We unload loose cartons from sea containers by hand, in summer heat, at several dock doors. We want a mobile, ride-on truck unloading machine: the workers stand on it, it takes the weight of the cartons, and it sends them out behind.

1. Volume is 24 machines a year. We are a steel fabrication shop, with no budget for press tools or injection moulds.
2. It enters containers through a door 2,340 mm wide and 2,280 mm high, over ramps of up to 4 degrees. Inside they are 2,350 wide, 12 m long, and 2,390 or 2,690 high.
3. Two workers ride on it, 270 kg with what they hold. They step on at 200 mm or less and can be raised to at least 600 mm.
4. It lifts cartons of up to 25 kg from every tier, floor to roof and wall to wall.
5. It carries cartons of up to 50 kg, at least 400 mm long and up to 550 mm wide, rearward at 0.3 m/s or more, with the workers at any height.
6. Our extendable roller line follows it. The line's top is 700 mm high, and its head must stay 1.6 m behind the machine's body. Cartons must not climb onto it.
7. It drives itself at 0.2 m/s or more, for 20 minutes without mains.
8. Between doors it must be no longer than 4.5 m. Parts may come off for this.
9. Mass with all equipment: 1,020 kg at most.
10. Supply is 200 V three-phase, 30 A. Rated draw is 3.7 kW at most, available over the container's full length.
11. Both workers get cooled air.
12. Stop buttons are in reach of both workers and along the conveyors. Pressing one must not drop a carton. EN 619 and EN 60204-1 apply.

The designer's answer:

**What must fit in the doorway**

1. **The whole machine drives in.** A telescopic boom standing at the dock would carry the riders 12 m out: 2,650 N × 12 m = 32 kN·m. A 1,020 kg base 4.5 m long resists only 10 kN × 2.25 m = 22.5 kN·m, so it tips. I choose a self-propelled chassis with the riders in front, a roller conveyor down the middle and equipment on both side decks. The frame is 1,800 wide, or 1,810 over the platform's gussets.

2. **Two driven wheels steer.** Wheels of 250 mm sit near the front and three swivel castors behind, so no steering gear is needed. With riders I reckon on about 1,440 kg. A 4 degree ramp takes 987 N and rolling at 2.5 per cent another 354 N. Times 0.125 m, that is 168 N·m against 2 × 140. At 19 rpm the speed is 0.25 m/s. Each axle runs in a flange bearing on both sides of its wheel, so the hollow-shaft gearmotor carries only torque. Spring brakes must hold the slope, with 987 × 0.125 / 2 = 62 N·m at each wheel; their rating is still to be confirmed.

**Raising the riders from a low step**

3. **Parallel arms, not a scissor.** A closed scissor stacks base frame, arms and top frame, about 150 mm, under a 39 mm deck. That leaves 11 mm of ground clearance at a 200 mm step. At a ramp's foot the deck's front edge, 1,155 mm ahead of the axle, needs 1,155 × tan 4° = 81 mm. Four 1,150 mm arms behind the deck leave the space below it free. The deck travels from 150 to 700, and at 150 its underside is 111 up.

4. **One ball-screw actuator on the diagonal.** The riders' 2,650 N and about 1.5 kN of platform, arms and conveyor nose act at a ratio of 0.505 at the lowest height, the worst place. That gives 8.2 kN of the 14 kN rating. The foot pin is a load pin, which stops "up" at 110 per cent load. At 700 the low container would leave the riders 1,690 mm, so a laser sensor on the cabinet reads the roof: "up" stops at 690 under a roof at 2,690, and at 390 under any other or none. Where it reads neither container's roof, travel is blocked with the deck above 280: riders backing out at 690 would have only 1,590 under the door.

5. **A cantilevered deck in S355.** Ten 40 × 35 × 2 joists stand out from a 75 × 75 × 5 sill, and a toe bar joins their tips. A laden rider on one corner puts roughly 700 N on the end joist: 700 × 705 / 3,060 mm³ = 161 MPa, against 355. The tie behind the actuator has 6 mm walls, for its 17 kN peak.

**Keeping cartons moving at every height**

6. **The conveyor's nose rides on the platform.** Its tail hinges on the rear deck, and its nose axle slides in slotted plates. At full height it slopes 11.8 degrees. There a 50 kg carton pulls 100 N, or 3.5 N·m at a 70 mm roller. Two in one zone ask 7, too much for a motor roller of 4.5 N·m at 135 rpm, so I gear it down to 85 rpm, for 7.5.

7. **27 rollers at 120 mm pitch** keep three under a 400 mm carton. Each of three motor rollers drives its zone of nine through poly-V belts.

8. **A detachable trailing conveyor bridges the gap to the line.** It hangs on two pins and pitches 6 degrees up and 7 down, which covers the ramp. A belt under 36 rollers drives 34 of them. Finger bars leave 3.5 mm beside each roller, and the end pans 4; EN 619 allows 5.

**Lifting under a low roof**

9. **A vacuum tube lifter on a hand-guided jib.** A hook hoist needs something on the carton to hook. A powered arm would sweep over two workers. In the tube, one vacuum both grips and lifts. Carton and head weigh 261 N, and 261 / 6,940 mm² = 38 kPa, of the blower's 60. The cup turns 90 degrees to take a top carton by its front. For cartons lower than 278 mm on the floor, a hollow 280 mm extension, supplied loose and not in the model below, screws in between yoke and cup; without it the mast would have to sink, to 1.75 m of headroom. The cup then still rises to 1,498, enough to set them on the conveyor.

10. **Two vertical joints.** The jib reaches 1,305 to the elbow and 975 beyond, so gravity does not move it on level ground. Its neck is cranked by 50 degrees, so that it folds back over the conveyor. Two plungers lock it there.

11. **A mast that rises and sinks.** A fixed mast low enough for the door would hold the cup's pivot near 1,900, too low for the 2,690 container. Two sets of parallel links give the head 500 mm of travel. The jib's top stands at 2,362 with the links level and 2,212 when lowered. With the jib out sideways about 1.8 kN hangs on the near links. At the top of travel the ratio is 2.3, so the near actuator carries 4.2 kN of 6.

**Power, air and cables**

12. **Mains for continuous loads, batteries for motion.** Blower, its fan, trailing drum, cooler and charger are rated at 2,200 + 45 + 120 + 900 + 430 = 3,695 W and fed through a spring reel with 15 m of cable. Two 12 V, 55 Ah batteries feed travel, lift, mast and rollers. Two travel motors at 21 A for 20 minutes use 14 Ah.

13. **Lines follow the joints.** Console cables run along a platform arm. The vacuum line passes through a column and a filter, along an upper link, and then through the swivel's spindle and the inner arm. A hose loop crosses the elbow. A 2.5 kW spot cooler feeds two ducts on the mast head.

14. **Stops.** Five buttons drop the drives and the trailing conveyor; the blower runs on.

**Making it, 24 a year**

- Frame, platform, mast and rack: sawn tube and laser-cut plate, welded. Tubes meet at equal heights where they can.
- Pivots: turned sleeves, bored in line after welding; turned pins, welded in a jig; bought bronze bushes.
- Cabinet, battery box, guards and pump case: laser-cut sheet, folded where the shape needs it.
- Jib side members: curved and tapering, so sand-cast in A356, 48 a year, with drafted windows and drilled holes.
- Swivel covers, tube pulley and link ends: printed in PA12, which needs no mould.
- Bought: wheels, castors, gearmotors, actuators, bearings, motor rollers, blower, lifter, cooler, reel and switchgear.

**Assembly and service**

1. Weld, bore and paint the frames.
2. Press in the bushes, then bolt on drive units and castors.
3. Fit platform, arms and actuator.
4. Lower in the conveyor, push through its axles and screw on the side frames.
5. Shim and bolt the columns; fit struts, head and links.
6. Fit jib and lifter, then rack and pump case.
7. Fit cabinet, batteries, reel, cooler and cables.
8. Pin on and plug in the trailing conveyor; test stops, brakes and proof load.

The cabinet's mounting plate comes out sideways, through the doors, once the post between them is unscrewed. The battery hood also comes off sideways.

**Check against the brief**

1. Volume and tooling: met; no press tools or moulds.
2. Door: met with jib parked and mast down, about 1,900 wide over the hose loop at the jib's elbow, and 2,212 high, or some 15 more with the tail still up on a ramp. Ramp: met by calculation; grip and brakes to be tested.
3. Riders: met by calculation at 270 kg; proof load to be tested. Deck 150 to 690: met with the jib parked in the high container, once the roof sensor, 1.3 m behind the deck's front, is inside; missed there with the jib out, at about 360, and in the low one, where the sensor stops the deck at 390 to leave 2 m.
4. Lifting 25 kg: met by calculation; vacuum on leaky cartons and grip on a carton's front to be tested. Every tier: missed. A carton is out of reach if its underside is above about 1,950 in the low container or 2,250 in the high one. One against the far wall must first be drawn in a little. With the mast level the cup comes down to 278 mm; for lower cartons on the floor the 280 mm extension goes on, which costs two changes for each row.
5. Cartons: met for two 50 kg cartons in each roller zone, at 0.31 m/s on the main conveyor and 0.36 on the trailing one, which draws them apart. Packed end to end, 2.7 of the shortest fit on a zone and with the deck fully up would ask 9.5 N·m of 7.5, so for now the workers must leave 140 mm between the heaviest. Five motor rollers, in zones of six at most, would end that: 1.8 cartons ask 6.3 N·m.
6. Line: met, 746 high at the tail, 1,885 behind the body.
7. Travel: met, 0.25 m/s; battery time met by calculation.
8. Length: met, 3,960 with the trailing conveyor off.
9. Mass: missed. I estimate 1,172 kg, 15 per cent over; dock plates must be judged by that figure plus the riders' 270.
10. Supply: draw missed; rated powers add up to 3,695 W, but a motor at full load takes more than its rated output. Reach: met, with 15 m of cable.
11. Cooling: to be tested.
12. Stops: met in layout. Holding time after a mains failure, and both standards as a whole, to be tested.

Headroom is the main compromise. In the low container, with the jib out and the deck down, about 1.9 m remains under the pulley. Unless the jib is parked, the controls block "platform up" and "mast down" wherever less than 2 m would remain. So with the jib out, the deck stays down in the low container and rises to about 360 mm in the high one. With the platform fully up and the mast level, only about 450 mm is left above the conveyor at the head beam, and 1,778 − 1,391 = 387 under the parked cup's front edge, even drawn fully up; taller cartons need a lower deck or, in the high container, a raised mast. The jib's joints have no brakes, so on a slope the worker must hold it against drifting.

Still to do before release, with none of it in the model below:

1. Deck: rails with a hinged front. Does the buyer need 600 mm in the low container, or with the jib out in the high one? How tall are the cartons that must pass with the deck up?
2. Jib: a padded pulley, joint friction discs worked out for 4 degrees, and locks on both joints that stay shut until the deck is down and the mast at least level.
3. Mass: at least 152 kg must go, plus what items 1, 2 and 5 and two more motor rollers add. Aluminium decks and trailing rails save some 60 at most; the rest is still to be found.
4. Blower: a smaller one that holds the lifter's rated 45 kPa, since 38 only balances the load; with the drum it may draw 3,700 − 45 − 900 − 430 = 2,325 W.
5. Top tier and far wall: try a cranked cup holder and a longer outer arm; what they miss is a question for the buyer.

design.py (build123d, millimetres) builds the pieces and their assembly, and ends with product, the parts list, where each made piece names the folder of its shop programs. Its other words: bodies: what moves as one, the first standing still; joins: how the copies of a body hold; joints: a tree, each at 0 in the pose drawn; stops: copies that meet at the end of a range; loops: pins that close a linkage; couples: gears, screws, belts and cables; rolls: how it runs on the floor; cables: drawn only; order: each copy with the way it comes from, and how far; show: about six seconds of the product at work; along: threaded on before the wire is fixed; carries: the load of its use; yearly: how many are made in a year; spec: the ratings, loads, sizes and flows of such a product; drives: what moves each axis; tools: tool points with their payload. Part 1 of 7:

FILE: design.py
"""Ride-on container unloader: lifting platform, tilting roller conveyor, parallelogram mast and vacuum tube lifter."""

import math

from build123d import *


def grid(xs, ys):
    return [(x, y) for x in xs for y in ys]


def polar(radius, angle):
    return radius * math.cos(math.radians(angle)), radius * math.sin(math.radians(angle))


def ring_of(radius, count, start=0):
    return [polar(radius, start + k * 360 / count) for k in range(count)]


def frame(x0, x1, y0, y1, radius=0):
    """The corners of a rectangle."""
    return [(x, y, radius) if radius else (x, y) for x, y in ((x0, y0), (x1, y0), (x1, y1), (x0, y1))]


# Stock sections: width, height, wall
RAIL = (50, 100, 2)
NOSE_RAIL = (50, 60, 3)
POST = (75, 75, 3)
SQUARE = (50, 50, 2)
CORNER = 2  # a tube's corner radius, in walls

# Fasteners: across flats or head diameter, head height. Screws in tapped holes are set with medium threadlocker
HEX_HEAD = {6: (10, 4), 8: (13, 5.3), 10: (16, 6.4), 12: (18, 7.5), 16: (24, 10)}
NUT_HEIGHT = {6: (5.2, 7), 8: (6.8, 9.2), 16: (14.8, 19.6)}  # hexagon, over the nylon ring
FINE_PITCH = 1.5  # of M12 and M16 on plungers and motor rollers; their thin nuts are half a diameter high
CLINCH_HOLE = 6.4  # for a self-clinching nut M5
CAP_HEAD = {3: (5.5, 2.5), 4: (7, 3), 5: (8.5, 4), 6: (10, 5), 8: (13, 6)}  # diameter, key
BUTTON_HEAD = {5: (9.5, 2.75, 3), 6: (10.5, 3.3, 4)}  # diameter, height, key
CLEAR = {3: 3.4, 4: 4.5, 5: 5.5, 6: 6.6, 8: 9, 10: 11, 12: 13.5, 16: 17.5}
WASHER = {8: (16, 8.4, 1.6), 10: (20, 10.5, 2)}  # ISO 7089: outside, bore, thickness

# The pivot that all arms, links and struts share; places count from the middle of the post.
# The sleeves are bored in line after welding, and the pins are welded in a jig that holds them by their journals
PIN_D, PIN_PLAY, PIN_BODY, PIN_HEAD = 30, 0.2, 45, 60
SLEEVE_D, SLEEVE_L = 50, 82
BUSH_D, BUSH_L, BUSH_FLANGE, BUSH_T, BUSH_GRIP = 38, 30, 46, 4, 0.06  # ISO 2795
PIN_END = SLEEVE_L / 2 + BUSH_T + 0.3
LINK_OFF = 75  # post to link, middle to middle
KEEPER = (45, 5)
CLEVIS_D, EYE_W, LUG_T = 16, 32, 8
LUG_Y = EYE_W / 2 + 0.5
CLEVIS_GRIP = 2 * (LUG_Y + LUG_T)
CLIP_GROOVE, CLIP_T, CLIP_SLOT = 15.2, 1, 1.3  # DIN 471

BLUE, YELLOW, BEIGE, BLACK, ZINC = "#3236a6 paint", "#e0940c paint", "#a3a894 paint", "#17181b paint", "zinc steel"
X, Y, Z = Vector(1, 0, 0), Vector(0, 1, 0), Vector(0, 0, 1)
SIDES = (-1, 1)  # near, far
LOW = (Align.CENTER, Align.CENTER, Align.MIN)
HIGH = (Align.CENTER, Align.CENTER, Align.MAX)

# Chassis
HALF = 900
DECK_Z, DECK_T = 364, 2
FRAME_TOP = DECK_Z - DECK_T
FRAME_LOW = FRAME_TOP - RAIL[1]
FRONT_X, STEP_X, REAR_X = -290, 250, 2730
WELL = (1747, 2212)  # the reel stands between these
BAY_Y = 295  # the open middle, for the lift arms
INNER_Y = BAY_Y + RAIL[0] / 2
OUTER_Y = HALF - RAIL[0] / 2
NOSE_Y = 740  # the front beam is as deep as the inner rail out to here, so that flange meets flange
OUTRIGGER_L = HALF - BAY_Y - 2 * RAIL[0]
OUTRIGGER_X = (STEP_X + 25, 975, 1410, 1565, WELL[0] - 25, WELL[1] + 25)
AXLE_X, WHEELBASE, CASTOR_TRAIL = 10, 1790, 55
CASTOR_X, TAIL_WHEEL_X = AXLE_X + WHEELBASE - CASTOR_TRAIL, 2605 - CASTOR_TRAIL
CROSS_X = (975, CASTOR_X, WELL[1] + 25, TAIL_WHEEL_X)
TIE_X, LIFT_TIE = (-50, 495), (50, 100, 6)  # the second takes the lift actuator's thrust
KEEL_LEG_X, KEEL_LEG_L = (1150, 1420), 185
KEEL_BLOCK, KEEL_BLOCK_X, KEEL_BLOCK_Y = (100, 150, 2), 1588, (-800, -500)
SHELF_X, SHELF_Y, SHELF_T, SHELF_RAIL, HANGER_L = (1685, 2265), (-HALF, -510), 4, (50, 40, 2), 100
SHELF_Z = FRAME_LOW - HANGER_L
PAD_T = 12
CASTOR_BOLTS = grid((-52.5, 52.5), (-40, 40))
ARM_L, ARM_Z, ARM_POST_Y = 1150, (395, 570), BAY_Y - POST[0] / 2
PLATFORM_BACK = -345
UPRIGHT_X = PLATFORM_BACK - POST[0] / 2
ARM_POST, ARM_POST_X, ARM_POST_Z = (75, 75, 4), UPRIGHT_X + ARM_L, (75, 610)
DOUBLER_X, DOUBLER = (410, ARM_POST_X - ARM_POST[0] / 2 + 1.7), (84, 3)  # on the inner rails, from the lift tie into the arm post's round corner: height, thickness
LIFT_FOOT, LIFT_HEAD = Vector(400, 0, 200), Vector(-300, 0, 630)
PIN_FLAG = (32, 3)  # the lift actuator's foot pin weighs the platform; its flag is screwed to the lug: reach, thickness
HINGE = Vector(2575, 0, 637)  # the conveyor's
SILL, SILL_X, SILL_HALF = (80, 40, 2), (2410, HINGE.X), 345
SILL_FOOT = (42, 4)  # width, thickness
SILL_BOLTS = grid((SILL_X[0] - 28, SILL_X[1] + 28), (-SILL_HALF - 25, SILL_HALF + 25))
STAND_Z = DECK_Z + SILL[1]
POST_Y, COLUMN, COLUMN_X = 462, (75, 80, 4), 1610
FOOT_T, FOOT_POST, FOOT_POST_X, FOOT_TOP = 6, (80, 100, 3), 1462, 1010
FOOT_Z = DECK_Z + FOOT_T
MAST_FOOT, WELD_ROOM = (1395, WELL[0] - 10, 60), 8  # from, to, half width: it lies on three outriggers, in a notch of the deck
COLUMN_BOLT_Z, CHEEK_T = (470, 985), 5
COLUMN_SHIM = (30, 2)  # the fork is wider than the column; shims make up the gap at each bolt, inside the sleeve's seam
STRUT_FOOT = (1355, 560)
RACK_Y, RACK_PAD_T = 500, 10
RACK_POST_X = REAR_X - SQUARE[0] / 2
RACK_FOOT = frame(-85, 25, -62, 62, 6)
RACK_FOOT_BOLTS = [(-62, -40), (-62, 40), (5, -45), (5, 45)]
TRAIL_LEG_X = (2880, 4495)
# The trailing conveyor hangs on two pins at the height of its rails, and pitches on them at a ramp: tail up, tail down
HITCH_POST, HITCH_Y, HITCH_SLEEVE, PITCH_RANGE = (40, 50, 2), 372.5, (28, 42), (-6, 7)
HITCH, HITCH_TOP, STOP_DROP = Vector(REAR_X + HITCH_POST[1] / 2, 0, 650), 680, 135  # the stop pins lie so far under the hitch
COUPLING, COUPLING_BOLTS = Vector(2650, -220, DECK_Z), (-50, 50)  # where its cables unplug
BRIDGE = COUPLING + Y * 140  # where the plug waits that closes the stop loop while the conveyor is off
GUIDE_Y, GUIDE_GAP, GUIDE_X, GUIDE_Z, GUIDE_ROLL = -730, 72, 2722, 430, (50, 78)
GUIDE_CHEEK_Y, GUIDE_BOLTS = -800, [(2790, z) for z in (285, 340)]
GUIDE_FRAME_X, GUIDE_TOP, GUIDE_PAD_BOLTS = 2762, GUIDE_Z + 105, [(2790, z) for z in (445, 485)]

# Drive units
WHEEL_D, WHEEL_W, WHEEL_HUB, WHEEL_Y = 250, 80, 96, 795
AXLE_Z, AXLE_D = WHEEL_D / 2, 30
HOUSING_HALF, HOUSING_T, HOUSING_TOP_T, HOUSING_LOW, HOUSING_GAP = 190, 8, 10, 60, 110
WHEEL_PAD_Z = FRAME_TOP - NOSE_RAIL[1] - PAD_T
HOUSING_TOP = WHEEL_PAD_Z - HOUSING_TOP_T
HOUSING_FLANGE = frame(-205, 205, -105, 105, 5)
HOUSING_BOLTS = grid((-140, -47, 47, 140), (-88, 88))
UCF_BOLTS, GRUB_Z, RING_Z = grid((-41.5, 41.5), (-41.5, 41.5)), 35, (2, 40)  # UCF206, one on each side of the wheel
GEAR_W, MOTOR_RISE, TORQUE_X, TORQUE_BUSH = 100, 45, -100, (40, 24)  # the gear motor hangs on the axle and leans on its torque arm
GEAR_FACE = HOUSING_GAP / 2 + HOUSING_T + RING_Z[1]  # inward from the wheel's middle
KEY = (8, 7, 50, 4)  # DIN 6885 A: width, height, length, depth in the shaft
AXLE_ENDS = (1 - GEAR_FACE - GEAR_W, GEAR_FACE - 1)
KEY_AT = (0, -GEAR_FACE - GEAR_W / 2)

# What stands on the decks
CABINET_X, CABINET_Y, CABINET_H, SHEET = (-20, 980), (-890, -640), 500, 1.5
CABINET_BOLTS = grid((350, 880), (-820, -720))
BOX_X, BOX_Y, BOX_H, BOX_FOOT = (1046, 1680), (-810, -570), 450, 32
BOX_BOLT_Y = (BOX_Y[0] - 20, BOX_Y[1] + 20)
BOX_BOLTS = [(1100, BOX_BOLT_Y[0]), (1608, BOX_BOLT_Y[0]), (1100, BOX_BOLT_Y[1]), (1490, BOX_BOLT_Y[1])]
RETAINER_X, RETAINER_BOLTS = (1192, 1493), [(x, BOX_BOLT_Y[0]) for x in (1216, 1344, 1472)]
STRAP_BOLTS, DECK_EARTH = [(1105, -690), (1621, -690)], (700, -540)
REEL = Vector(1980, -800, 442)
REEL_BOLTS = grid((REEL.X - 75, REEL.X + 75), (-825, -585))
COOLER_X, COOLER_Y, COOLER_TOP = (1916, 2320), (540, 890), 1228
COOLER_BOLTS = grid((COOLER_X[0] - 18, COOLER_X[1] + 18), (600, 810))
SOCKET_X, SOCKET_Y = (2480, 2590), -800
SOCKET_BOLTS = grid(SOCKET_X, (SOCKET_Y + 35, SOCKET_Y + 125))
DECK_WAYS, FAR_WAY, REAR_WAY, WAY_D = [(600, -540), (800, -540)], (1150, 462), (2535, -520), 60  # cable holes

# Platform, as it stands with the arms level
PLATFORM_L, PLATFORM_Z = 800, 262  # the actuator's stroke takes it from 150 to 700
PLATFORM_FRONT = PLATFORM_BACK - PLATFORM_L
FACE_X = PLATFORM_BACK - POST[0]
LIGHT_POST, DECK_SILL = (75, 75, 2), (75, 75, 5)  # the joists pull on the middle of the sill's wall
JOIST, JOIST_Y, GRATING_T = (40, 35, 2), (-880, *range(-700, 701, 200), 880), 4
JOIST_Z = PLATFORM_Z - GRATING_T - JOIST[1] / 2
SILL_TOP = PLATFORM_Z - GRATING_T - JOIST[1] + POST[1]
MESH, MESH_PITCH = (28, 74), (44, 92)
BEAM_Z, BAY_POST_Y = 586, (HALF - POST[0] / 2, 437)
CENTRE_BAR_Z = 690
CONSOLE_Y, CONSOLE_SLOPE, CONSOLE_L, CONSOLE_DEPTH, CONSOLE_Z = (-HALF, -565), 28, 315, 100, 955
CONSOLE_W = CONSOLE_Y[1] - CONSOLE_Y[0]
CONSOLE = Pos(FACE_X, sum(CONSOLE_Y) / 2, CONSOLE_Z) * Rot(0, -CONSOLE_SLOPE, 0)  # X up the slope, z = 0 under the panel
CONSOLE_BARS, CONSOLE_SCREW_Y = (75, 290), (-130, 130)
HANDLE_X, HANDLE_Y, HANDLE_H, HANDLE_D = (105, 255), (-145, 145), 72, 10
# The buttons are platform down, mast down, platform up, mast up, enable and reset; the selectors switch conveyors and vacuum
CONTROLS = {"Joystick": [(165, -85)], "Stop button": [(175, 90)], "Key switch": [(250, 90)], "Push button": grid((120, 165, 210), (-20, 30)), "Selector switch": [(255, -20), (255, 30)]}
TILT = 3.15  # the conveyor, nose up
CONVEYOR = Pos(HINGE) * Rot(0, TILT, 0)
SLOT_Z, SLOT_X = 20, (-2973, -2929)  # the nose axle's run, on the conveyor
NOSE = Vector(UPRIGHT_X, 0, HINGE.Z + (HINGE.X - UPRIGHT_X) * math.tan(math.radians(TILT)) + SLOT_Z / math.cos(math.radians(TILT)))
ARM, ARM_END = (50, 70, 2.5), 38
# Actuators: pin to pin when drawn in, stroke, tube, rod, motor diameter, motor length
LIFT_ACTUATOR = (763, 300, 65, 36, 90, 270)

# Conveyor, in its own frame: the hinge is the origin, X runs to the tail
BED_Y, BED_T, BED_X, BED_JOINT, BED_Z = 311, 3, (-3165, 68), -1050, (-60, 128)
BED_TIE, BED_TIE_X, BED_TIE_Z = (40, 40, 1.5), (-2700, -2150, -1600, BED_JOINT, -500, -150), 30
# Windows lighten the bed between its ties, spacers and motor rollers, behind the yellow frames
BED_WINDOW_X = [(-2570, -2425), (-2375, -2190), (-2110, -1960), (-1930, -1775), (-1725, -1640), (-1490, -1325), (-1295, -1125), (-925, -790), (-760, -625), (-410, -190)]
BED_WINDOW_Z = (-4, 90)
ROLLER_D, ROLLER_WALL, ROLLER_PITCH, ROLLER_COUNT, ROLLER_Z = 70, 2, 120, 27, 112
ROLLER_X = [30 - k * ROLLER_PITCH for k in range(ROLLER_COUNT)]
ZONE = 9  # rollers to one motor roller
MOTOR_X = ROLLER_X[ZONE // 2::ZONE]
IDLER_X = [x for x in ROLLER_X if x not in MOTOR_X]
STUB_D, STUB_FLATS, STUB_END = 16, 13, BED_Y + BED_T + 14  # a motor roller's hollow axle: the flats take the torque, and the lead leaves through it
ROLLER_END, ROLLER_TUBE, HUB_PLUG = 304, (-300, 266), 20
PLUG = (ROLLER_D - 2 * ROLLER_WALL + 0.08, HUB_PLUG)  # knurled
ROLLER_BEARING = (12, 28, 8)  # 6001
PULLEY_R, RIB_PITCH, RIB_H, BELT_RIBS, BELT_BACK, GROOVES_Y = 21.5, 2.34, 2, 4, 1.5, 285  # ISO 9982, section PJ
BELT_Y = [GROOVES_Y + s * (BELT_RIBS + 1) * RIB_PITCH / 2 for s in SIDES]
BELT_GUARD = (272, 139)  # the far frames' flange reaches over the belts
COVER_Y, COVER_T, COVER_Z, COVER_X, COVER_SEAM = 350, 1.5, (-8, 135), (-3180, 78), -1000
COVER_SCREW_X, COVER_SCREW_Z = (-3060, -2400, -1750, -1100, -950, -600, -42), 16
SPACER_D, SPACER_L = 14, COVER_Y - COVER_T - BED_Y - BED_T
CROSS_AXLE_HALF = BED_Y + BED_T + 0.3

# Mast
LINK, LINK_X, LINK_Z, LINK_END, LINK_CAP = (50, 100, 2.5), (480, 1512), (1530, 1945), 34, 24
LINK_Y = POST_Y + LINK_OFF
COLUMN_TOP, LUG_BOX, LUG_BOX_Z = 2022, (75, 100, 3), (1480, 2008)
COLUMN_HOSE_Z, HOSE_D, HOSE_HOLE, BOLT_SLEEVE_D = 1150, 28, 40, 40
BOSS_D, PORT_D, PILOT_D, BAFFLE_Z = 16, 22, 35, 1990  # above its baffle the near head post is a vacuum chamber
RACK_Z = (1558, 1893)  # the rack's two rails
RACK_BOLT_Y, RACK_BOLT_Z = POST_Y - 12, (1570, 1725, 1880)
FILTER, FILTER_BOLT_X, FILTER_BOLT_Z = Vector(1622, -625, 1605), 1590, (1578, 1852)  # the middle of the can's foot
HEAD_POST, HEAD_X, HEAD_Z, FAR_HEAD_TOP = (75, 150, 3), 477, (1480, 2078), 2014
HEAD_BEAM, HEAD_BEAM_Z, HEAD_HOSE_Z = (HEAD_POST[1], 100, 3), 1740, 2022  # the beam is as wide as the posts, so that wall meets wall
SWIVEL = Vector(502, -POST_Y, HEAD_Z[1] + PAD_T)
SWIVEL_BOLTS = grid((-30, 30), (-56, 56))  # clear of the head post's airtight seam
STRUT, STRUT_X = (75, 75, 2.5), 995
MAST_ACTUATOR = (520, 230, 50, 30, 58, 160)
STRUT_RISE = Vector(STRUT_X - STRUT_FOOT[0], 0, LINK_Z[0] - STRUT_FOOT[1])
STRUT_START, STRUT_PIN, STRUT_END, GUIDE_L = 240, 592, 42, 40  # from the foot pin: the tube's mouth, the rod's pin
STRUT_BOSS = (30, STRUT[0] / 2 - LUG_Y)  # one in each wall: they grip the pin and centre the rod's eye
HOSE_GUIDE_X, HOSE_GUIDE_H, HOSE_TIE_X, HOSE_TIE = (814, 1178), 52, 1375, (7.6, 1.5)
HOSE_RISE = LINK[1] / 2 + HOSE_D / 2 + 1  # above the upper link's middle
DUCT_D, STRAP_T, STRAP_W, STRAP_BOLT = 125, 3, 65, 92
DUCT_AT = {-1: (1738, 3.5), 1: (1735, 11)}  # height at the strap, and how far the nozzle droops
DUCT_FRONT, DUCT_BACK, DUCT_RIB, DUCT_WAIST = 610, 60, 14, 119

# Jib. The inner arm rises from the swivel and ends in a cranked neck, so that the outer arm folds back over the conveyor
INNER_HEADING, INNER_RISE, INNER_L, CRANK, NECK_L = 96, 5, 1175, 50, 190
OUTER_HEADING, OUTER_L = 182, 840
ELBOW_FOLD = 98  # either way from the neck, until a buffer meets a side member
SWING_RANGE, ELBOW_RANGE, HOIST_RANGE = (-20, 160), [INNER_HEADING + CRANK - OUTER_HEADING + s * ELBOW_FOLD for s in SIDES], (-450, 1050)
FLANGE_D, FLANGE_T = 156, 12
HUB_D, HUB_L, HUB_Z, HUB_FLAT, HUB_BORE = 110, 130, 23, 45, 66  # the hub's foot stands HUB_Z above the pad
SWIVEL_BEARING, SEAL, SEAT_GRIP = (50, 80, 16), (50, 72, 8), 0.025  # 6010
SPINDLE_ROOT, AIR_D, CROSS_HOLE = 55, 25, 19  # the spindle's plug in its flange, its bore and its ports
WAIST, SEAL_LEAD = (47, 32), (5, 20)  # the seals' lips pass the ports over a waist (diameter, length) and ride up cones (length, angle)
COVER_SCREWS = ring_of(47, 3, 60)
DOG_R, DOG_D, DOG_RING, EAR_W = 120, 30, (50, 20), 30  # the swing stop: a dog with a rubber ring between two ears of the flange
O_RING, O_RING_ROOM = (PILOT_D, 5), 4  # between spindle and pad
INNER_ARM, ARM_FLAT_L = (60, 60, 4), 72
JIB_Z = SWIVEL.Z + HUB_Z + HUB_L / 2
INNER = Pos(SWIVEL.X, SWIVEL.Y, JIB_Z) * Rot(0, 0, INNER_HEADING)
RISER, INNER_ARM_L = INNER * Pos(HUB_FLAT, 0, 0) * Rot(0, -INNER_RISE, 0), (INNER_L - HUB_FLAT) / math.cos(math.radians(INNER_RISE))
NECK = Pos((RISER * Pos(INNER_ARM_L, 0, 0)).position) * Rot(0, 0, INNER_HEADING + CRANK)
ELBOW = (NECK * Pos(NECK_L, 0, 0)).position
OUTER = Pos(ELBOW) * Rot(0, 0, OUTER_HEADING)
ELBOW_D, ELBOW_L, ELBOW_FLAT, ELBOW_TAPER = 90, 120, 31, (3, 22)
ELBOW_BEARING, SHIM_T, ELBOW_BORE = (25, 52, 15), 3, 46  # 6205
ELBOW_BUSH = (32, 20)  # it slides in the lower fork plate, so that the pin clamps the inner rings in a fork that is up to 3 narrow or wide
KNUCKLE_D = ELBOW_BEARING[0]
FORK_Z, FORK_GAP, MEMBER_T, BULKHEAD_X = ELBOW_L / 2 + SHIM_T, 126, 24, 62
NIPPLE_X, BUFFER_R = 35, 86  # on the neck: the hose from the mitre, the buffers from the elbow
# Two index plungers park the jib folded over the conveyor, behind both standing bays: thread, pin and travel, thread length, hexagon's flats and height, knob's diameter and height
SWING_LOCK, ELBOW_LOCK, ELBOW_LOCK_R, LOCK_PLAY = (16, 8, 26, 19, 8, 31, 29), (12, 6, 26, 14, 7, 25, 24), 34, 0.5
SWING_LOCK_AT, ELBOW_PARK = polar(DOG_R, INNER_HEADING), 60
PARK_SENSOR, PARK_SENSOR_SCREWS = (66, 40, 4), grid((55,), (-10, 10))  # it sees the dog at the swing lock: length, width and height, foot
PARK_SENSOR_AT = Rot(0, 0, INNER_HEADING) * Pos(DOG_R + DOG_RING[0] / 2 + 2, 0, 0)
# The cast side member: along the arm, its lower and its upper edge
MEMBER_ROWS = [(-36, -88, 76), (-16, -98, 82), (25, -102, 85), (87, -76, 84), (150, -42, 80), (220, -19, 73), (320, -14, 60), (430, -24, 38), (540, -47, 9), (660, -80, -32),
               (780, -120, -74), (OUTER_L, -139, -92), (858, -137, -107)]
TUBE_D, TUBE_Z, CUFF_X, RED_TUBE = 100, 20, 130, "#c8352c rubber"
PULLEY = Vector(OUTER_L, 0, -115)
PULLEY_D, PULLEY_W, PULLEY_AXLE = 250, 120, 20
TUBE_BEND = TUBE_Z - PULLEY.Z
HOOP_AT, HOOP_RISE, HOOP_L, HOOP_W, HOOP_T = (782, -98), 22, 245, 35, 4
HOOP = Pos(HOOP_AT[0], 0, HOOP_AT[1]) * Rot(0, -HOOP_RISE, 0)
HOOP_PIN, HOOP_PIN_D = Vector(-16, 0, 6), 6  # keeps the hoop from turning on its bolt
HEAD_TOP, HEAD_L, CUP_H, CUP_STUD = 1640, 240, 72, {"d": 24, "pitch": 1.5}  # the suction head
YOKE_Z, YOKE_Y, YOKE_LOW, CUP_TILT = -90, 60, -205, 90  # the cup hangs in a hollow yoke, and swings up to take a top carton by its front
VENT_D, VENT_AT = 32, Vector(-44, 0, -138)  # wide open, it leaves under 1 kPa: the head sinks and the cup lets go

# Rack, vacuum source and what hangs on them
RACK_TOP, RACK_PLATE_T = RACK_Z[1] + SQUARE[1] / 2, 6
RACK_FRONT = COLUMN_X + COLUMN[1] / 2 + RACK_PLATE_T
RACK_POST_Z = DECK_Z + RACK_PAD_T + RACK_PLATE_T
RACK_TUBE, RACK_STUD_X, LAMP_X = (50, 50, 1.5), (1785, 2119, 2547), 1950
RACK_INSIDE, RACK_FLOOR_Z = RACK_Y - SQUARE[0] / 2, RACK_Z[0] + SQUARE[1] / 2
CASE, CASE_HALF = Vector(2396, 0, 1935), (280, 445, 240)
EDGE_LEG, EDGE_HOLE_IN, EDGE_PITCH, EDGE_SCREW_IN, PANEL_T = 25, 15, 22, 50, 2
CASE_FLOOR_Z = CASE.Z - CASE_HALF[2] + SHEET
PLINTH_X, PLINTH_Y, PLINTH_FOOT, PLINTH_BOLT_X = 250, 375, 35, 215
PLINTH_BOLTS = grid((CASE.X - PLINTH_BOLT_X, CASE.X + PLINTH_BOLT_X), (-PLINTH_Y - 20, PLINTH_Y + 20))
PLINTH_WAYS, FLOOR_WAYS = [(2510, 1640), (2580, 1640)], [(65, -260), (180, -260), (-65, -260)]  # hose, cable, exhaust
CASE_VENT, CASE_EARTH = 8, (200, 40)  # air comes in through the floor's near edge and the ends, and the fan blows it out through the far side
FAN, FAN_SCREWS, GRILLE_R = (180, 65), grid((-76, 76), (-76, 76)), range(36, 81, 11)
CASE_FAN = CASE + Y * (CASE_HALF[1] - SHEET - PANEL_T)
BLOWER_FEET, BUFFER = grid((-135, 135), (-90, 110)), (30, 25)
BLOWER = Vector(CASE.X, 0, CASE_FLOOR_Z + PANEL_T + BUFFER[1])
STOP_BOX, STOP_BOX_AT, STOP_SCREWS = (100, 112, 70), (2615, 1223), grid((-28, 28), (-36, 36))
STOP_PLATE_T, STOP_WAY, STOP_GLAND = 6, 18, 9
BAY_STOP = Vector(PLATFORM_BACK + RACK_TUBE[1] / 2, 650, 850)  # the far rider's stop button, clear of the nose axle's way out
BRACKET_T, EYE_X, EYE_Z, EYE_SCREWS = 3, (-40, 40), 970, (-12, 12)  # one eye before the rack post and one behind it
FILTER_D, FILTER_H, FILTER_LID_Z, FILTER_SCREW_Z = 190, 210, 60, (100, 170)

# Control cabinet, battery box, reel, cooler
CABINET_TOP, DOOR_DEPTH, DOOR_GAP, MULLION_T = DECK_Z + CABINET_H, 20, 2, 4
MULLION_TAB, MULLION_SCREWS = (64, 22, 6), (-22, 22)  # the mullion is screwed in after the mounting plate
MULLION_Z = (DECK_Z + SHEET + MULLION_TAB[1] / 2, CABINET_TOP - SHEET - MULLION_TAB[1] / 2)
SHELL_Y = CABINET_Y[0] + DOOR_DEPTH + DOOR_GAP
CABINET_MIDDLE = Vector(sum(CABINET_X) / 2, CABINET_Y[0], DECK_Z + CABINET_H / 2 + 1)
DOOR_HALF = ((CABINET_X[1] - CABINET_X[0]) / 4 - 0.5, CABINET_H / 2 - 1)
DOOR_HINGE_Z, DOOR_PIVOT, DOOR_SWING = (-170, 170), (7.5, 5.5), 111  # the pivot lies so far behind the doors' face and inside the wall
LEAF_SCREWS, WALL_SCREWS, DOOR_EARTH = grid((13,), (-18, 18)), grid((36,), (-14, 14)), (200, -90)
HANDLE_AT, BUZZER_AT, NAME_AT = (-178, 6), (4, -46), (-2, 200)  # on their doors
HANDLE_SCREWS, BUZZER_SCREWS = [(0, -49), (0, 49)], [(-28, 0), (28, 0)]
TOP_COVER, TOP_COVER_BOLTS = (130, -760), (-58, 58)
BACK_WAY_Z, SIDE_WAY = 412, (-720, 650)
STUD_L, STUD_AT = 15, grid((50, 910), (475, 815))
PANEL_X, PANEL_Z, PLATE_T = (15, 945), (455, 835), 3
PANEL = Location(Plane((0, CABINET_Y[1] - SHEET - STUD_L - PLATE_T, 0), x_dir=X, z_dir=-Y))  # the mounting plate's face
DIN_Z, DIN_X, DIN_SCREW_X, DIN_GAP = 755, PANEL_X, (45, 335, 625, 915), 2  # EN 60715, TH 35-7.5
DIN_ROW = [("Main breaker", 72), *[("Branch breaker", 54)] * 4, ("Earth row", 41), *[("Motor contactor", 45)] * 2, ("Mains relay", 23), ("Safety relay", 23), ("Lamp relay", 16),
           *[("Drive contactor", 55)] * 2, *[("Fuse holder", 27)] * 4, ("Return row", 73), ("Terminal row", 104)]
# Height, depth, height of the raised front, poles. The rows' pitches are those of IEC 60947-7 terminals: 8.2 for 6 mm2, 12.2 for 16 mm2, 5.2 for 2.5 mm2
DIN_SIZE = {"Main breaker": (90, 76, 45, 3), "Branch breaker": (85, 76, 45, 3), "Motor contactor": (115, 98, 60, 5), "Mains relay": (90, 100, 45, 3), "Safety relay": (100, 118, 55, 2),
            "Lamp relay": (80, 70, 36, 2), "Drive contactor": (110, 110, 60, 2), "Fuse holder": (105, 78, 45, 1),
            "Earth row": (48, 48, 18, 5), "Return row": (56, 55, 22, 6), "Terminal row": (48, 48, 18, 20)}
SCREWED = {"Charger": ([125], 110, 190, 70), "Fuse block": ([429], 46, 120, 45), "Motor driver": ([490, 570, 650], 66, 160, 120), "Mast driver": ([730], 66, 160, 120), "Roller driver": ([795, 840, 885], 38, 120, 80)}  # places, width, height, depth
SCREWED_Z, EARTH_AT = 570, (215, 480)
BOARD, BOARD_AT, STANDOFF_L = (160, 100, 1.6), (320, 580), 10
BOARD_HOLES, BOARD_PLUGS = grid((-75, 0, 75), (-45, 45)), [(-73, 0), (-25, 42), (36, 42), (-25, -42), (25, -42), (73, 0), (-53, 42), (-53, -42)]
BATTERY, STRAP_BAR, MAT_T = (229, 138, 211), (30, 3), 3  # BCI group 22NF
BATTERY_RAIL, STRAP_PAD = (20, 5), (36, 6, 1)  # the pad's width, thickness and squeeze
BATTERY_AT = Vector(sum(BOX_X) / 2, STRAP_BOLTS[0][1], DECK_Z + MAT_T - 0.5)
POLE, POLE_H = (BATTERY[0] / 2 - 30, 25 - BATTERY[1] / 2), BATTERY[2] + 10
FUSE_STUD, ISOLATOR_AT, ISOLATOR_L = Vector(32, 0, 30), (-630, 690), 45
STRAP_Z = BATTERY_AT.Z + BATTERY[2] + STRAP_PAD[1] - STRAP_PAD[2]
HOOD_LAP, HOOD_BOLTS = 26, [(x, BOX_Y[1] + 15) for x in (1150, 1350)]
RETAINER_TOP = 675
REEL_D, REEL_BACK_D, REEL_W, REEL_FOOT = 430, 470, 140, (50, 25)
EXHAUST_AT, EXHAUST_D, EXHAUST_TOP = (2010, 790), 175, 1830
COOLER_SCREWS = [(80, 14), (315, 14), (388, 14), (135, 125), (135, 235), (190, 345), (258, 345)]  # from its near side's top front corner
COLD_OUTLETS, ELBOW_R, ELBOW_TURN = [(2150, 625), (2185, 795)], 100, 50

# Trailing conveyor
TRAIL_X, TRAIL_RAIL, TRAIL_Y, TRAIL_Z = (2685, 4700), (40, 120, 1.5), 310, 620
TRAIL_TOP, TRAIL_OUT = TRAIL_Z + TRAIL_RAIL[1], TRAIL_Y + TRAIL_RAIL[0]
SMALL_D, SMALL_AXLE, SMALL_PITCH, SMALL_COUNT, SMALL_Z = 38, 8, 55, 36, 727
SMALL_X = [TRAIL_X[0] + 40 + k * SMALL_PITCH for k in range(SMALL_COUNT)]
FLAT_BELT, DRUM, DRUM_D = (80, 2), (3215, 500), 113
RETURN_Z = SMALL_Z - SMALL_D - FLAT_BELT[1]
BELT_ENDS = [(SMALL_X[0] - 5, RETURN_Z), (SMALL_X[-1] + 5, RETURN_Z)]
SNUBS = [(DRUM[0] + s * 65, RETURN_Z - SMALL_D - FLAT_BELT[1]) for s in SIDES]
PRESSERS = [(x + SMALL_PITCH / 2, RETURN_Z + 2) for x in SMALL_X[1:-1:2]]  # each lifts the belt against two rollers
RETURN_AXLE, CROWN = 12, (15, 0.5)  # drum and return rollers are crowned to track the belt: half the land, the drop beside it
TAKE_UP, DRUM_SHAFT, DRUM_FLATS, JUNCTION_EARTH = 12, 25, 20, (-60, 74)  # two jack screws set the drum in its slots, to tension the belt
DRIVE_BOX_X, DRIVE_BOX_LOW, DRIVE_BOX_Y = (3062, 3366), 412, TRAIL_Y + 4
TIE_SLOT_X, TIE_SLOT_Z, LOW_TIE_ROD = (3116, 3332), 572, (3297, 454)
TIE_ROD_AT = [(3140, TIE_SLOT_Z), (3250, TIE_SLOT_Z), LOW_TIE_ROD]
CHEEK_ROD_AT = [(3085, z) for z in (432, 592)]
CHEEK_TAB, TAB_HOLE, JACK_Z = (24, 28, 10), 16, 528
GUARD_Y, GUARD_TOP, GUARD_BOLT_Z, GUARD_WAY = TRAIL_Y - 1, 655, 555, (-245, 606)  # it closes the drive box's ends and floor
# Two pans close the belt in from below and at both ends, and a bar fills each gap between the rollers; EN 619 allows 5 at a nip
PAN_Z, PAN_Y, NIP_GAP, FINGER_BAR = 630, TRAIL_Y - 3, 4, (10, 1)
PAN_TAB, PAN_TAB_X = (32, 28, 5), {-1: (2715, 3020), 1: (3420, 3830, 4240, 4650)}
FINGER_X = [x + SMALL_PITCH / 2 for x in SMALL_X[:-1]]
LEG, LEG_Y, LEG_BOLT_Z, LEG_SLEEVE_D, CHANNEL_LOW = (50, 90, 2), TRAIL_Y + 20, (315, 385, 455), 14, 285
LEG_PAD, LEG_PAD_BOLTS = frame(-78, 78, -30, 30, 5), [(-64, 0), (64, 0)]
LEG_TOP, LEG_GUSSET = TRAIL_Z - RACK_PAD_T - FOOT_T, (72, 42, 65)  # half widths above and below, depth
BRACE_Z = (390, 445)
SMALL_CASTORS = [(75, 25, 100, 28, (70, 70, 3), grid((-26, 26), (-26, 26)), 6), (125, 38, 160, 40, (105, 92, 4), grid((-40, 40), (-35, 35)), 8)]
LEG_FOOT_Z = (122, 160)  # hitched, the front castors clear the foot of a ramp of 4 degrees
JUNCTION, JUNCTION_AT, JUNCTION_SCREWS = (220, 100, 70), (3672, 522), grid((-90, 90), (0,))
TAIL_STOP_AT = Vector(4555, -TRAIL_OUT - STOP_BOX[1] / 2 - 3, TRAIL_Z + 12)
GUIDE_ROD, GUIDE_ROD_Z, GUIDE_ROD_X, STAY_X = 16, 850, {-1: 2560, 1: 2500}, (3013, 3929, 4544)
GUIDE_ROD_L, FLARE_L, FLARE, FLARE_BEND = 2140, 240, 17, 80  # the front ends flare out to lead a carton in
FLARE_X, FLARE_Y = polar(FLARE_L, FLARE)
ROD_CAP_L, ROD_CAP_SCREWS = 172, (125, 155)
STAY = [(0, 0, 0), (0, 0, 42), (38, 0, 62), (38, 0, GUIDE_ROD_Z - TRAIL_TOP - 10)]
STAY_Y = TRAIL_Y + TRAIL_RAIL[0] / 2

# Cables and hoses
RUBBER, PHASE, EARTH, CONDUIT, DUCTING = "black rubber", "#6b4226 plastic", "green plastic", "#6b7c92 plastic", "#e4e8df plastic"
LANE_Z, LANE_Y, LANE_PITCH = 246, -400, 13

MAINS_PLUG = Vector(4640, 640, 0)


def at(x, y, z, along=X, up=Z):
    """A place: the piece's X runs along, its Z up."""
    return Location(Plane((x, y, z), x_dir=along, z_dir=up))


def facing(point, way):
    """A place whose Z points the given way."""
    way = Vector(way).normalized()
    return Location(Plane(point, x_dir=Y.cross(way) if abs(way.Y) < 0.9 else X - way * way.X, z_dir=way))


def flank(s, y, t, x=0, z=0):
    """A place for a plate drawn as seen from the near side: on side s, from y outward by its thickness t."""
    return at(x, s * y + (t if s > 0 else 0), z, X, -Y)


def rod(d, start, way, length):
    """A cylinder from start along way."""
    return Solid.make_cylinder(d / 2, length, Plane(facing(start, way)))


def block(x0, x1, y0, y1, z0, z1):
    return Solid.make_box(x1 - x0, y1 - y0, z1 - z0, Plane((x0, y0, z0)))


def outline(corners):
    """A sketch through corners (x, y) or (x, y, radius)."""
    with BuildSketch(mode=Mode.PRIVATE) as sketch:
        with BuildLine():
            Polyline([c[:2] for c in corners], close=True)
        make_face()
        for x, y, radius in (c for c in corners if len(c) > 2):
            fillet(sketch.vertices().sort_by_distance((x, y, 0))[0], radius)
    face = sketch.sketch.face()
    return face if face.normal_at().Z > 0 else -face


def plate(corners, t, holes=(), windows=()):
    """A flat plate on z = 0. holes: (diameter, places); windows: faces to cut out."""
    with BuildPart() as part:
        with BuildSketch():
            add(outline(corners) if isinstance(corners, list) else corners)
            for d, places in holes:
                with Locations(*places):
                    Circle(d / 2, mode=Mode.SUBTRACT)
            if windows:
                add(list(windows), mode=Mode.SUBTRACT)
        extrude(amount=t)
    return part.part


def slot(a, b, width):
    """A face with round ends about a and b."""
    with BuildSketch(mode=Mode.PRIVATE) as sketch:
        SlotCenterPoint(((a[0] + b[0]) / 2, (a[1] + b[1]) / 2), b, width)
    return sketch.sketch.face()


def arc_slot(radius, start, end, width):
    with BuildSketch(mode=Mode.PRIVATE) as sketch:
        with BuildLine(mode=Mode.PRIVATE):
            middle = CenterArc((0, 0), radius, start, end - start)
        SlotArc(middle, width)
    face = sketch.sketch.face()
    return face if face.normal_at().Z > 0 else -face


def disc(d):
    return Face(Wire.make_circle(d / 2))


def tube(size, length, holes=(), mitre=0):
    """Rectangular tube along X from 0. holes: cylinders to drill; mitre: the far end leans by so many degrees, longer at +Z."""
    w, h, wall = size
    lean = math.tan(math.radians(mitre)) * h
    with BuildPart() as part:
        with BuildSketch(Plane.YZ):
            RectangleRounded(w, h, CORNER * wall)
            RectangleRounded(w - 2 * wall, h - 2 * wall, (CORNER - 1) * wall, mode=Mode.SUBTRACT)
        extrude(amount=length + abs(lean))
        if mitre:
            split(bisect_by=Plane((length, 0, 0), z_dir=(h, 0, -lean)), keep=Keep.BOTTOM)
        if holes:
            add(list(holes), mode=Mode.SUBTRACT)
    return part.part


def mitred_tube(size, length, start, end, holes=()):
    """Rectangular tube along X, sawn at 0 and at length on planes with the normals start and end."""
    with BuildPart() as part:
        add(tube(size, length + 2 * size[0]).moved(Pos(-size[0], 0, 0)))
        split(bisect_by=Plane((0, 0, 0), z_dir=start), keep=Keep.TOP)
        split(bisect_by=Plane((length, 0, 0), z_dir=end), keep=Keep.BOTTOM)
        if holes:
            add(list(holes), mode=Mode.SUBTRACT)
    return part.part


def seen_from(place, way):
    """A direction in the coordinates of a place."""
    return Vector([way.dot(axis.direction) for axis in (place.x_axis, place.y_axis, place.z_axis)]).normalized()


def across(d, x, z=0):
    """A hole through both side walls of a tube."""
    return rod(d, (x, -100, z), Y, 200)


def in_wall(d, x, way, off=(0, 0, 0)):
    """A hole through the one wall of a tube that faces way."""
    return rod(d, Vector(x, 0, 0) + Vector(off), way, 100)


def folded(line, t, width, cuts=(), plane=Plane.XZ):
    """Sheet of thickness t, bent at an inside radius of t. line: the corners of its middle, drawn on plane; width: from, to along the plane's normal."""
    points = [Vector(p) for p in line]
    ways = [(b - a).normalized() for a, b in zip(points, points[1:])]
    left, right = [], []
    for p, before, after in zip(points, [ways[0], *ways], [*ways, ways[-1]]):
        off, turn = Z.cross(before + after) * (t / 2 / (1 + before.dot(after))), before.cross(after).Z
        for edge, side in ((left, 1), (right, -1)):
            q = p + off * side
            edge.append((q.X, q.Y, t if turn * side > 0 else 2 * t) if abs(turn) > 1e-6 else (q.X, q.Y))
    with BuildPart() as part:
        with BuildSketch(plane.offset(width[0])):
            add(outline(left + right[::-1]))
        extrude(amount=width[1] - width[0])
        if cuts:
            add(list(cuts), mode=Mode.SUBTRACT)
    return part.part


def turned(profile, cuts=(), adds=()):
    """A profile of (radius, z) corners, revolved about Z."""
    with BuildPart() as part:
        with BuildSketch(Plane.XZ):
            add(outline(profile))
        revolve(axis=Axis.Z)
        if adds:
            add(list(adds))
        if cuts:
            add(list(cuts), mode=Mode.SUBTRACT)
    return part.part


def ring_profile(outer, bore, length, lead=0.0):
    """A plain ring, with lead-in chamfers."""
    r, b = outer / 2, bore / 2
    if not lead:
        return [(b, 0), (r, 0), (r, length), (b, length)]
    return [(b + lead, 0), (r - lead, 0), (r, lead), (r, length - lead), (r - lead, length), (b + lead, length), (b, length - lead), (b, lead)]


def tapped_end(d, depth, z, inward):
    """The profile of a blind tapped hole in the face at z, from the drill's point to the mouth."""
    core, deep = d - {6: 1, 8: 1.2, 10: 1.5}[d], depth + 0.6 * d
    return [(0, z + inward * (deep + 0.3 * core)), (core / 2, z + inward * deep), (core / 2, z + inward * depth), (d / 2, z + inward * depth), (d / 2, z)]


def unit(adds, cuts=()):
    """The outside of a bought unit, from plain solids."""
    with BuildPart() as part:
        add(list(adds))
        if cuts:
            add(list(cuts), mode=Mode.SUBTRACT)
    return part.part


def soft_block(x0, x1, y0, y1, z0, z1, radius, axis=Axis.Z):
    solid = block(x0, x1, y0, y1, z0, z1)
    return solid.fillet(radius, solid.edges().filter_by(axis) if axis else solid.edges())


def tapped(d, points, way, depth):
    """The threads of a bought unit, for product."""
    pitch = {3: 0.5, 4: 0.7, 5: 0.8, 6: 1, 8: 1.25, 10: 1.5}[d]
    return [{"male": False, "d": d, "pitch": pitch, "from": list(p), "to": list(Vector(p) + way * depth)} for p in points]


def fine_thread(d, z0, z1):
    """An outside thread of a bought unit along its Z, for product."""
    return [{"male": True, "d": d, "pitch": FINE_PITCH, "from": [0, 0, z0], "to": [0, 0, z1]}]


def hex_bolt(d, length):
    flats, height = HEX_HEAD[d]
    with BuildPart() as bolt:
        with BuildSketch():
            RegularPolygon(flats / 2, 6, major_radius=False)
        extrude(amount=height)
        Cylinder(d / 2, length, align=HIGH)
        chamfer(bolt.edges().sort_by(Axis.Z)[0], 0.6)
    return bolt.part


def lock_nut(d):
    flats, (hexagon, height) = HEX_HEAD[d][0], NUT_HEIGHT[d]
    with BuildPart() as nut:
        with BuildSketch():
            RegularPolygon(flats / 2, 6, major_radius=False)
        extrude(amount=hexagon)
        with Locations((0, 0, hexagon)):
            Cone(0.47 * flats, 0.4 * flats, height - hexagon, align=LOW)
        Cylinder(d / 2, height, align=LOW, mode=Mode.SUBTRACT)
    return nut.part


def thin_nut(d):
    with BuildPart() as nut:
        with BuildSketch():
            RegularPolygon(HEX_HEAD[d][0] / 2, 6, major_radius=False)
            Circle(d / 2, mode=Mode.SUBTRACT)
        extrude(amount=d / 2)
    return nut.part


def socket_screw(head, key, d, length):
    """head: its profile from the rim up to the top face."""
    with BuildPart() as screw:
        with BuildSketch(Plane.XZ):
            add(outline([(0, -length), (0.4 * d, -length), (d / 2, 0.1 * d - length), (d / 2, 0), *head, (0, head[-1][1])]))
        revolve(axis=Axis.Z)
        with BuildSketch(Plane.XY.offset(head[-1][1])):
            RegularPolygon(key / 2, 6, major_radius=False)
        extrude(amount=-0.55 * head[-1][1], mode=Mode.SUBTRACT)
    return screw.part


def cap_screw(d, length):
    head, key = CAP_HEAD[d]
    return socket_screw([(head / 2, 0), (head / 2, d)], key, d, length)


def button_screw(d, length):
    head, height, key = BUTTON_HEAD[d]
    return socket_screw([(head / 2, 0), (head / 2, 0.15 * height), (0.42 * head, 0.6 * height), (0.25 * head, height)], key, d, length)


def set_screw(d, length):
    with BuildPart() as screw:
        Cylinder(d / 2, length, align=HIGH)
        chamfer(screw.edges().sort_by(Axis.Z)[0], 0.1 * d)
        with BuildSketch():
            RegularPolygon(d / 4, 6, major_radius=False)
        extrude(amount=-0.4 * length, mode=Mode.SUBTRACT)
    return screw.part


def bearing_ring(size, inner, balls=False):
    """One ring of a sealed ball bearing of size (bore, outside, width); balls: the inner ring carries the ball row as a ridge."""
    bore, outside, width = size
    r, play = bore / 2 + 0.16 * (outside - bore), 0 if inner else 0.05
    row = [(r + play, width / 4 - play), (r + 4 + play, width / 4 - play), (r + 4 + play, 0.75 * width + play), (r + play, 0.75 * width + play)] if balls else []
    far = bore / 2 if inner else outside / 2
    return turned([(far, 0), (r + play, 0), *row, (r + play, width), (far, width)])


def clevis_profile(grip):
    r, groove, end = CLEVIS_D / 2 - 0.02, grip + 0.3, grip + 6
    return [(0, -4), (10.5, -4), (11, -3.5), (11, 0), (r, 0), (r, groove), (CLIP_GROOVE / 2, groove), (CLIP_GROOVE / 2, groove + CLIP_SLOT),
            (r, groove + CLIP_SLOT), (r, end - 1), (r - 1, end), (0, end)]


PIN_TOP = LINK_OFF + RAIL[0] / 2
PIVOT_PIN = [*tapped_end(10, 24, -PIN_END, 1), (PIN_D / 2 - 1, -PIN_END), ((PIN_D - PIN_PLAY) / 2, 1 - PIN_END), ((PIN_D - PIN_PLAY) / 2, PIN_END),
             (PIN_BODY / 2 - 1, PIN_END), (PIN_BODY / 2 - 0.1, PIN_END + 1), (PIN_BODY / 2 - 0.1, PIN_TOP), (PIN_HEAD / 2, PIN_TOP),
             (PIN_HEAD / 2, PIN_TOP + 5), (PIN_HEAD / 2 - 1, PIN_TOP + 6), (0, PIN_TOP + 6)]
SLEEVE = ring_profile(SLEEVE_D, BUSH_D, SLEEVE_L, 0.6)
CLEVIS_PIN, LOAD_PIN_HEAD = clevis_profile(CLEVIS_GRIP), 30


def make_pivot_pin():
    return turned(PIVOT_PIN)


def make_pivot_sleeve():
    return turned(SLEEVE)


def make_pivot_bush():
    r, out = PIN_D / 2, (BUSH_D + BUSH_GRIP) / 2
    return turned([(r, BUSH_T - BUSH_L), (out - 0.6, BUSH_T - BUSH_L), (out, BUSH_T - BUSH_L + 0.6), (out, 0), (BUSH_FLANGE / 2, 0), (BUSH_FLANGE / 2, BUSH_T), (r, BUSH_T)])

def make_keeper():
    return plate(disc(KEEPER[0]), KEEPER[1], [(CLEAR[10], [(0, 0)])])


def make_clevis_pin():
    return turned(CLEVIS_PIN)


def make_load_pin():
    reach, t = PIN_FLAG
    flag = plate(slot((0, 0), (reach, 0), 26), t, [(CLEAR[6], [(reach, 0)])]).moved(Pos(0, 0, -t))
    return turned(CLEVIS_PIN, adds=[flag, rod(24, (0, 0, -t), -Z, LOAD_PIN_HEAD - t)])


def make_clinch_nut():
    return turned([(2.5, -0.9), (CLINCH_HOLE / 2, -0.9), (CLINCH_HOLE / 2, 0), (4.35, 0), (4.35, 2), (2.5, 2)])


def make_circlip():
    r = CLIP_GROOVE / 2
    with BuildPart() as ring:
        with BuildSketch():
            with Locations((0, 0.44)):
                Circle(r + 1.76)
            with Locations((0, -r - 1)):
                Rectangle(10, 4.5)
            Circle(r, mode=Mode.SUBTRACT)
            Rectangle(3.3, 2 * r, align=(Align.CENTER, Align.MAX), mode=Mode.SUBTRACT)
            with Locations((-3.3, -r - 1.4), (3.3, -r - 1.4)):
                Circle(0.85, mode=Mode.SUBTRACT)
        extrude(amount=CLIP_T)
    return ring.part


def make_inner_rail():
    return tube(RAIL, REAR_X - RAIL[0] - FRONT_X)


def make_near_rail():
    return tube(RAIL, WELL[0] - STEP_X)


def make_rear_rail():
    return tube(RAIL, REAR_X - WELL[1])


def make_far_rail():
    return tube(RAIL, REAR_X - STEP_X)


def make_rear_beam():
    return tube(RAIL, 2 * (HALF - RAIL[0]))


def make_outrigger():
    return tube(RAIL, OUTRIGGER_L)


def make_cross_member():
    return tube(RAIL, 2 * BAY_Y)


def make_under_tie():
    return tube(RAIL, 2 * (BAY_Y + RAIL[0]))


def make_lift_tie():
    return tube(LIFT_TIE, 2 * (BAY_Y + RAIL[0]))


def make_rail_doubler():
    (front, back), (height, t) = DOUBLER_X, DOUBLER
    return plate([(front, -height / 2, 20), (back, -height / 2), (back, height / 2), (front, height / 2, 20)], t)


def make_nose_rail():
    return tube(NOSE_RAIL, STEP_X - FRONT_X - RAIL[0])


def make_nose_beam():
    return tube(RAIL, NOSE_Y - BAY_Y - RAIL[0])


def make_nose_stub():
    return tube(NOSE_RAIL, HALF - 2 * DECK_T - NOSE_Y)


def make_nose_cap():
    return plate(frame(-NOSE_RAIL[0] / 2, NOSE_RAIL[0] / 2, -NOSE_RAIL[1] / 2, NOSE_RAIL[1] / 2, 4), DECK_T)


def make_rail_cap():
    return plate(frame(-RAIL[1] / 2, RAIL[1] / 2, -RAIL[0] / 2, RAIL[0] / 2, 4), DECK_T)


def make_keel_rail():
    return tube(SQUARE, KEEL_LEG_X[0] - TIE_X[0])


def make_keel_leg():
    return tube(SQUARE, KEEL_LEG_L)


def make_keel_block():
    return tube(KEEL_BLOCK, KEEL_BLOCK_Y[1] - KEEL_BLOCK_Y[0])


def make_keel_cap():
    return plate(frame(-KEEL_BLOCK[0] / 2, KEEL_BLOCK[0] / 2, -KEEL_BLOCK[1] / 2, KEEL_BLOCK[1] / 2, 5), DECK_T)


def make_shelf_hanger():
    return tube(SQUARE, HANGER_L)


def make_shelf_rail():
    return tube(SHELF_RAIL, SHELF_X[1] - SHELF_X[0])


def make_reel_shelf():
    return plate(frame(*SHELF_X, *SHELF_Y), SHELF_T, [(CLEAR[8], REEL_BOLTS)])


def make_well_side():
    return plate(frame(*SHELF_Y, SHELF_Z, FRAME_LOW), SHEET)


def make_wheel_pad():
    return plate(HOUSING_FLANGE, PAD_T, [(10, HOUSING_BOLTS)], [outline(frame(-175, 175, -52, 52, 20))])


def make_castor_pad():
    return plate(frame(-75, 75, -62, 62, 8), PAD_T, [(10, CASTOR_BOLTS)])


def side_deck(s, holes, windows=()):
    x, half = MAST_FOOT[0] - WELD_ROOM, MAST_FOOT[2] + WELD_ROOM
    corners = [(FRONT_X, BAY_Y), (WELL[0], BAY_Y), (WELL[0], POST_Y - half), (x, POST_Y - half, 12), (x, POST_Y + half, 12), (WELL[0], POST_Y + half), (WELL[0], HALF), (FRONT_X, HALF)]
    return plate([(a, s * b, *radius) for a, b, *radius in corners], DECK_T, holes, windows)


def make_near_deck():
    window = outline(frame(CABINET_BOLTS[0][0] + 30, CABINET_BOLTS[-1][0] - 30, CABINET_Y[0] + 55, CABINET_Y[1] - 25, 20))  # under the cabinet's floor
    return side_deck(-1, [(CLEAR[6], CABINET_BOLTS + BOX_BOLTS + RETAINER_BOLTS + STRAP_BOLTS), (WAY_D, DECK_WAYS)], [window])


def make_far_deck():
    return side_deck(1, [(WAY_D, [FAR_WAY])])


def make_rear_deck():
    corners = [(WELL[1], -HALF), (REAR_X, -HALF), (REAR_X, HALF), (WELL[0], HALF), (WELL[0], BAY_Y), (WELL[1], BAY_Y)]
    couplings = [(place.X, place.Y + y) for place in (COUPLING, BRIDGE) for y in COUPLING_BOLTS]
    window = outline(frame(CROSS_X[2] + 30, SILL_X[0] - 50, 20 - BAY_Y, BAY_Y - 20, 20))  # under the conveyor
    return plate(corners, DECK_T, [(CLEAR[6], COOLER_BOLTS + SOCKET_BOLTS + couplings), (CLEAR[8], SILL_BOLTS), (WAY_D, [REAR_WAY, (REAR_WAY[0], -REAR_WAY[1])])], [window])


def make_arm_post():
    return tube(ARM_POST, ARM_POST_Z[1] - ARM_POST_Z[0], [across(SLEEVE_D, z - ARM_POST_Z[0]) for z in ARM_Z])


def lug(reach, low, high, holes=()):
    """An eye plate that stands off a face by reach, with its hole at the origin and its root from low to high."""
    return plate([(reach, low), (reach, high), (-22, 22, 18), (-22, -22, 18)], LUG_T, [(CLEVIS_D, [(0, 0)]), *holes])


def make_lift_foot_lug():
    return lug(TIE_X[1] - RAIL[0] / 2 - LIFT_FOOT.X, -26, 50, [(6, [(PIN_FLAG[0], 0)])])


def make_strut_lug():
    return lug(FOOT_POST_X - FOOT_POST[1] / 2 - STRUT_FOOT[0], -88, 22)


def make_hinge_sill():
    return tube(SILL, 2 * SILL_HALF)


def make_sill_foot():
    width, t = SILL_FOOT
    middle, half = sum(SILL_X) / 2, (SILL_X[1] - SILL_X[0] + SILL[0]) / 2 + 3
    return plate(frame(-half, half, SILL_HALF, SILL_HALF + width, 3), t, [(CLEAR[8], [(x - middle, y) for x, y in SILL_BOLTS if y > 0])])


def make_hinge_stand():
    return tube(POST, HINGE.Z + 38 - STAND_Z, [across(SLEEVE_D, HINGE.Z - STAND_Z)])


def make_foot_plate():
    x0, x1, half = MAST_FOOT
    return plate(frame(x0, x1, -half, half, 8), FOOT_Z - FRAME_TOP)


def make_foot_post():
    return tube(FOOT_POST, FOOT_TOP - DECK_T - FOOT_Z)


def post_cap(size):
    return plate(frame(-size[1] / 2, size[1] / 2, -size[0] / 2, size[0] / 2, 5), DECK_T)


def make_foot_cap():
    return post_cap(FOOT_POST)


def make_post_cap():
    return post_cap(LUG_BOX)


def make_column_cheek():
    window = outline(frame(FOOT_POST_X + 70, COLUMN_X + 12, COLUMN_BOLT_Z[0] + 65, COLUMN_BOLT_Z[1] - 190, 25))
    return plate(frame(FOOT_POST_X + 35, COLUMN_X + COLUMN[1] / 2, FOOT_Z, FOOT_TOP), CHEEK_T, [(CLEAR[16], [(COLUMN_X, z) for z in COLUMN_BOLT_Z])], [window])


def make_rack_pad():
    return plate(RACK_FOOT, RACK_PAD_T, [(8, RACK_FOOT_BOLTS)])


def make_hitch_post():
    return tube(HITCH_POST, HITCH_TOP - FRAME_LOW, [across(HITCH_SLEEVE[0], HITCH.Z - FRAME_LOW), across(CLEVIS_D, HITCH.Z - STOP_DROP - FRAME_LOW)])


def make_hitch_cap():
    return plate(frame(-HITCH_POST[1] / 2, HITCH_POST[1] / 2, -HITCH_POST[0] / 2, HITCH_POST[0] / 2, 4), DECK_T)


def make_hitch_sleeve():
    return turned(ring_profile(HITCH_SLEEVE[0], CLEVIS_D + 0.5, HITCH_SLEEVE[1]))


HITCH_GRIP, STOP_LUG_Y = HITCH_Y - STAY_Y + HITCH_SLEEVE[1], TRAIL_OUT - 10
HITCH_PIN = clevis_profile(HITCH_GRIP)


def make_hitch_pin():
    return turned(HITCH_PIN)


def make_pitch_stop():
    return turned(frame(0, CLEVIS_D / 2, 0, HITCH_Y + HITCH_POST[0] / 2 - STOP_LUG_Y + 2.5))


def make_stop_lug():
    """Drawn about the hitch. The flanks of its notch meet the stop pin at the ends of the pitch."""
    top, tip, root = TRAIL_Z - HITCH.Z, -STOP_DROP - 20, 15 - STOP_DROP
    ears = [[Vector(s * x, z).rotate(Axis.Z, angle) for x, z in ((CLEVIS_D / 2 + 18, tip), (CLEVIS_D / 2, tip), (CLEVIS_D / 2, root))] for s, angle in zip(SIDES, PITCH_RANGE)]
    return plate([(-40, top), *[(p.X, p.Y, 4) for p in ears[0] + ears[1][::-1]], (40, top)], FOOT_T)


def make_housing_top():
    return plate(HOUSING_FLANGE, HOUSING_TOP_T, [(CLEAR[10], HOUSING_BOLTS)], [outline(frame(-165, 165, -42, 42, 20))])


def housing_side(windows):
    top, low = HOUSING_TOP - AXLE_Z, HOUSING_LOW - AXLE_Z
    return plate([(-HOUSING_HALF, top), (-HOUSING_HALF, low, 50), (HOUSING_HALF, low, 50), (HOUSING_HALF, top)], HOUSING_T, [(48, [(0, 0)]), (10, UCF_BOLTS)], windows)


def make_housing_outer_side():
    return housing_side([])


def make_housing_inner_side():
    return housing_side([outline(frame(85, 160, -25, 120, 20)), outline(frame(-160, -85, 50, 120, 20))])


def make_housing_end():
    half = HOUSING_GAP / 2 + HOUSING_T
    return plate(frame(0, 95, -half, half), FOOT_T)


def make_housing_gusset():
    return plate([(0, 0), (60, 0), (60, 6), (8, 36), (0, 36)], FOOT_T)


RING_SEAT = HOUSING_GAP / 2 + HOUSING_T + RING_Z[0]
DRIVE_AXLE = [*tapped_end(10, 24, AXLE_ENDS[0], 1), (AXLE_D / 2 - 1, AXLE_ENDS[0]), (AXLE_D / 2 - 0.01, AXLE_ENDS[0] + 1), (AXLE_D / 2 - 0.01, WHEEL_HUB / 2),
              (20, WHEEL_HUB / 2), (20, RING_SEAT), (AXLE_D / 2 - 0.01, RING_SEAT), (AXLE_D / 2 - 0.01, AXLE_ENDS[1] - 1), (AXLE_D / 2 - 1, AXLE_ENDS[1]), (0, AXLE_ENDS[1])]
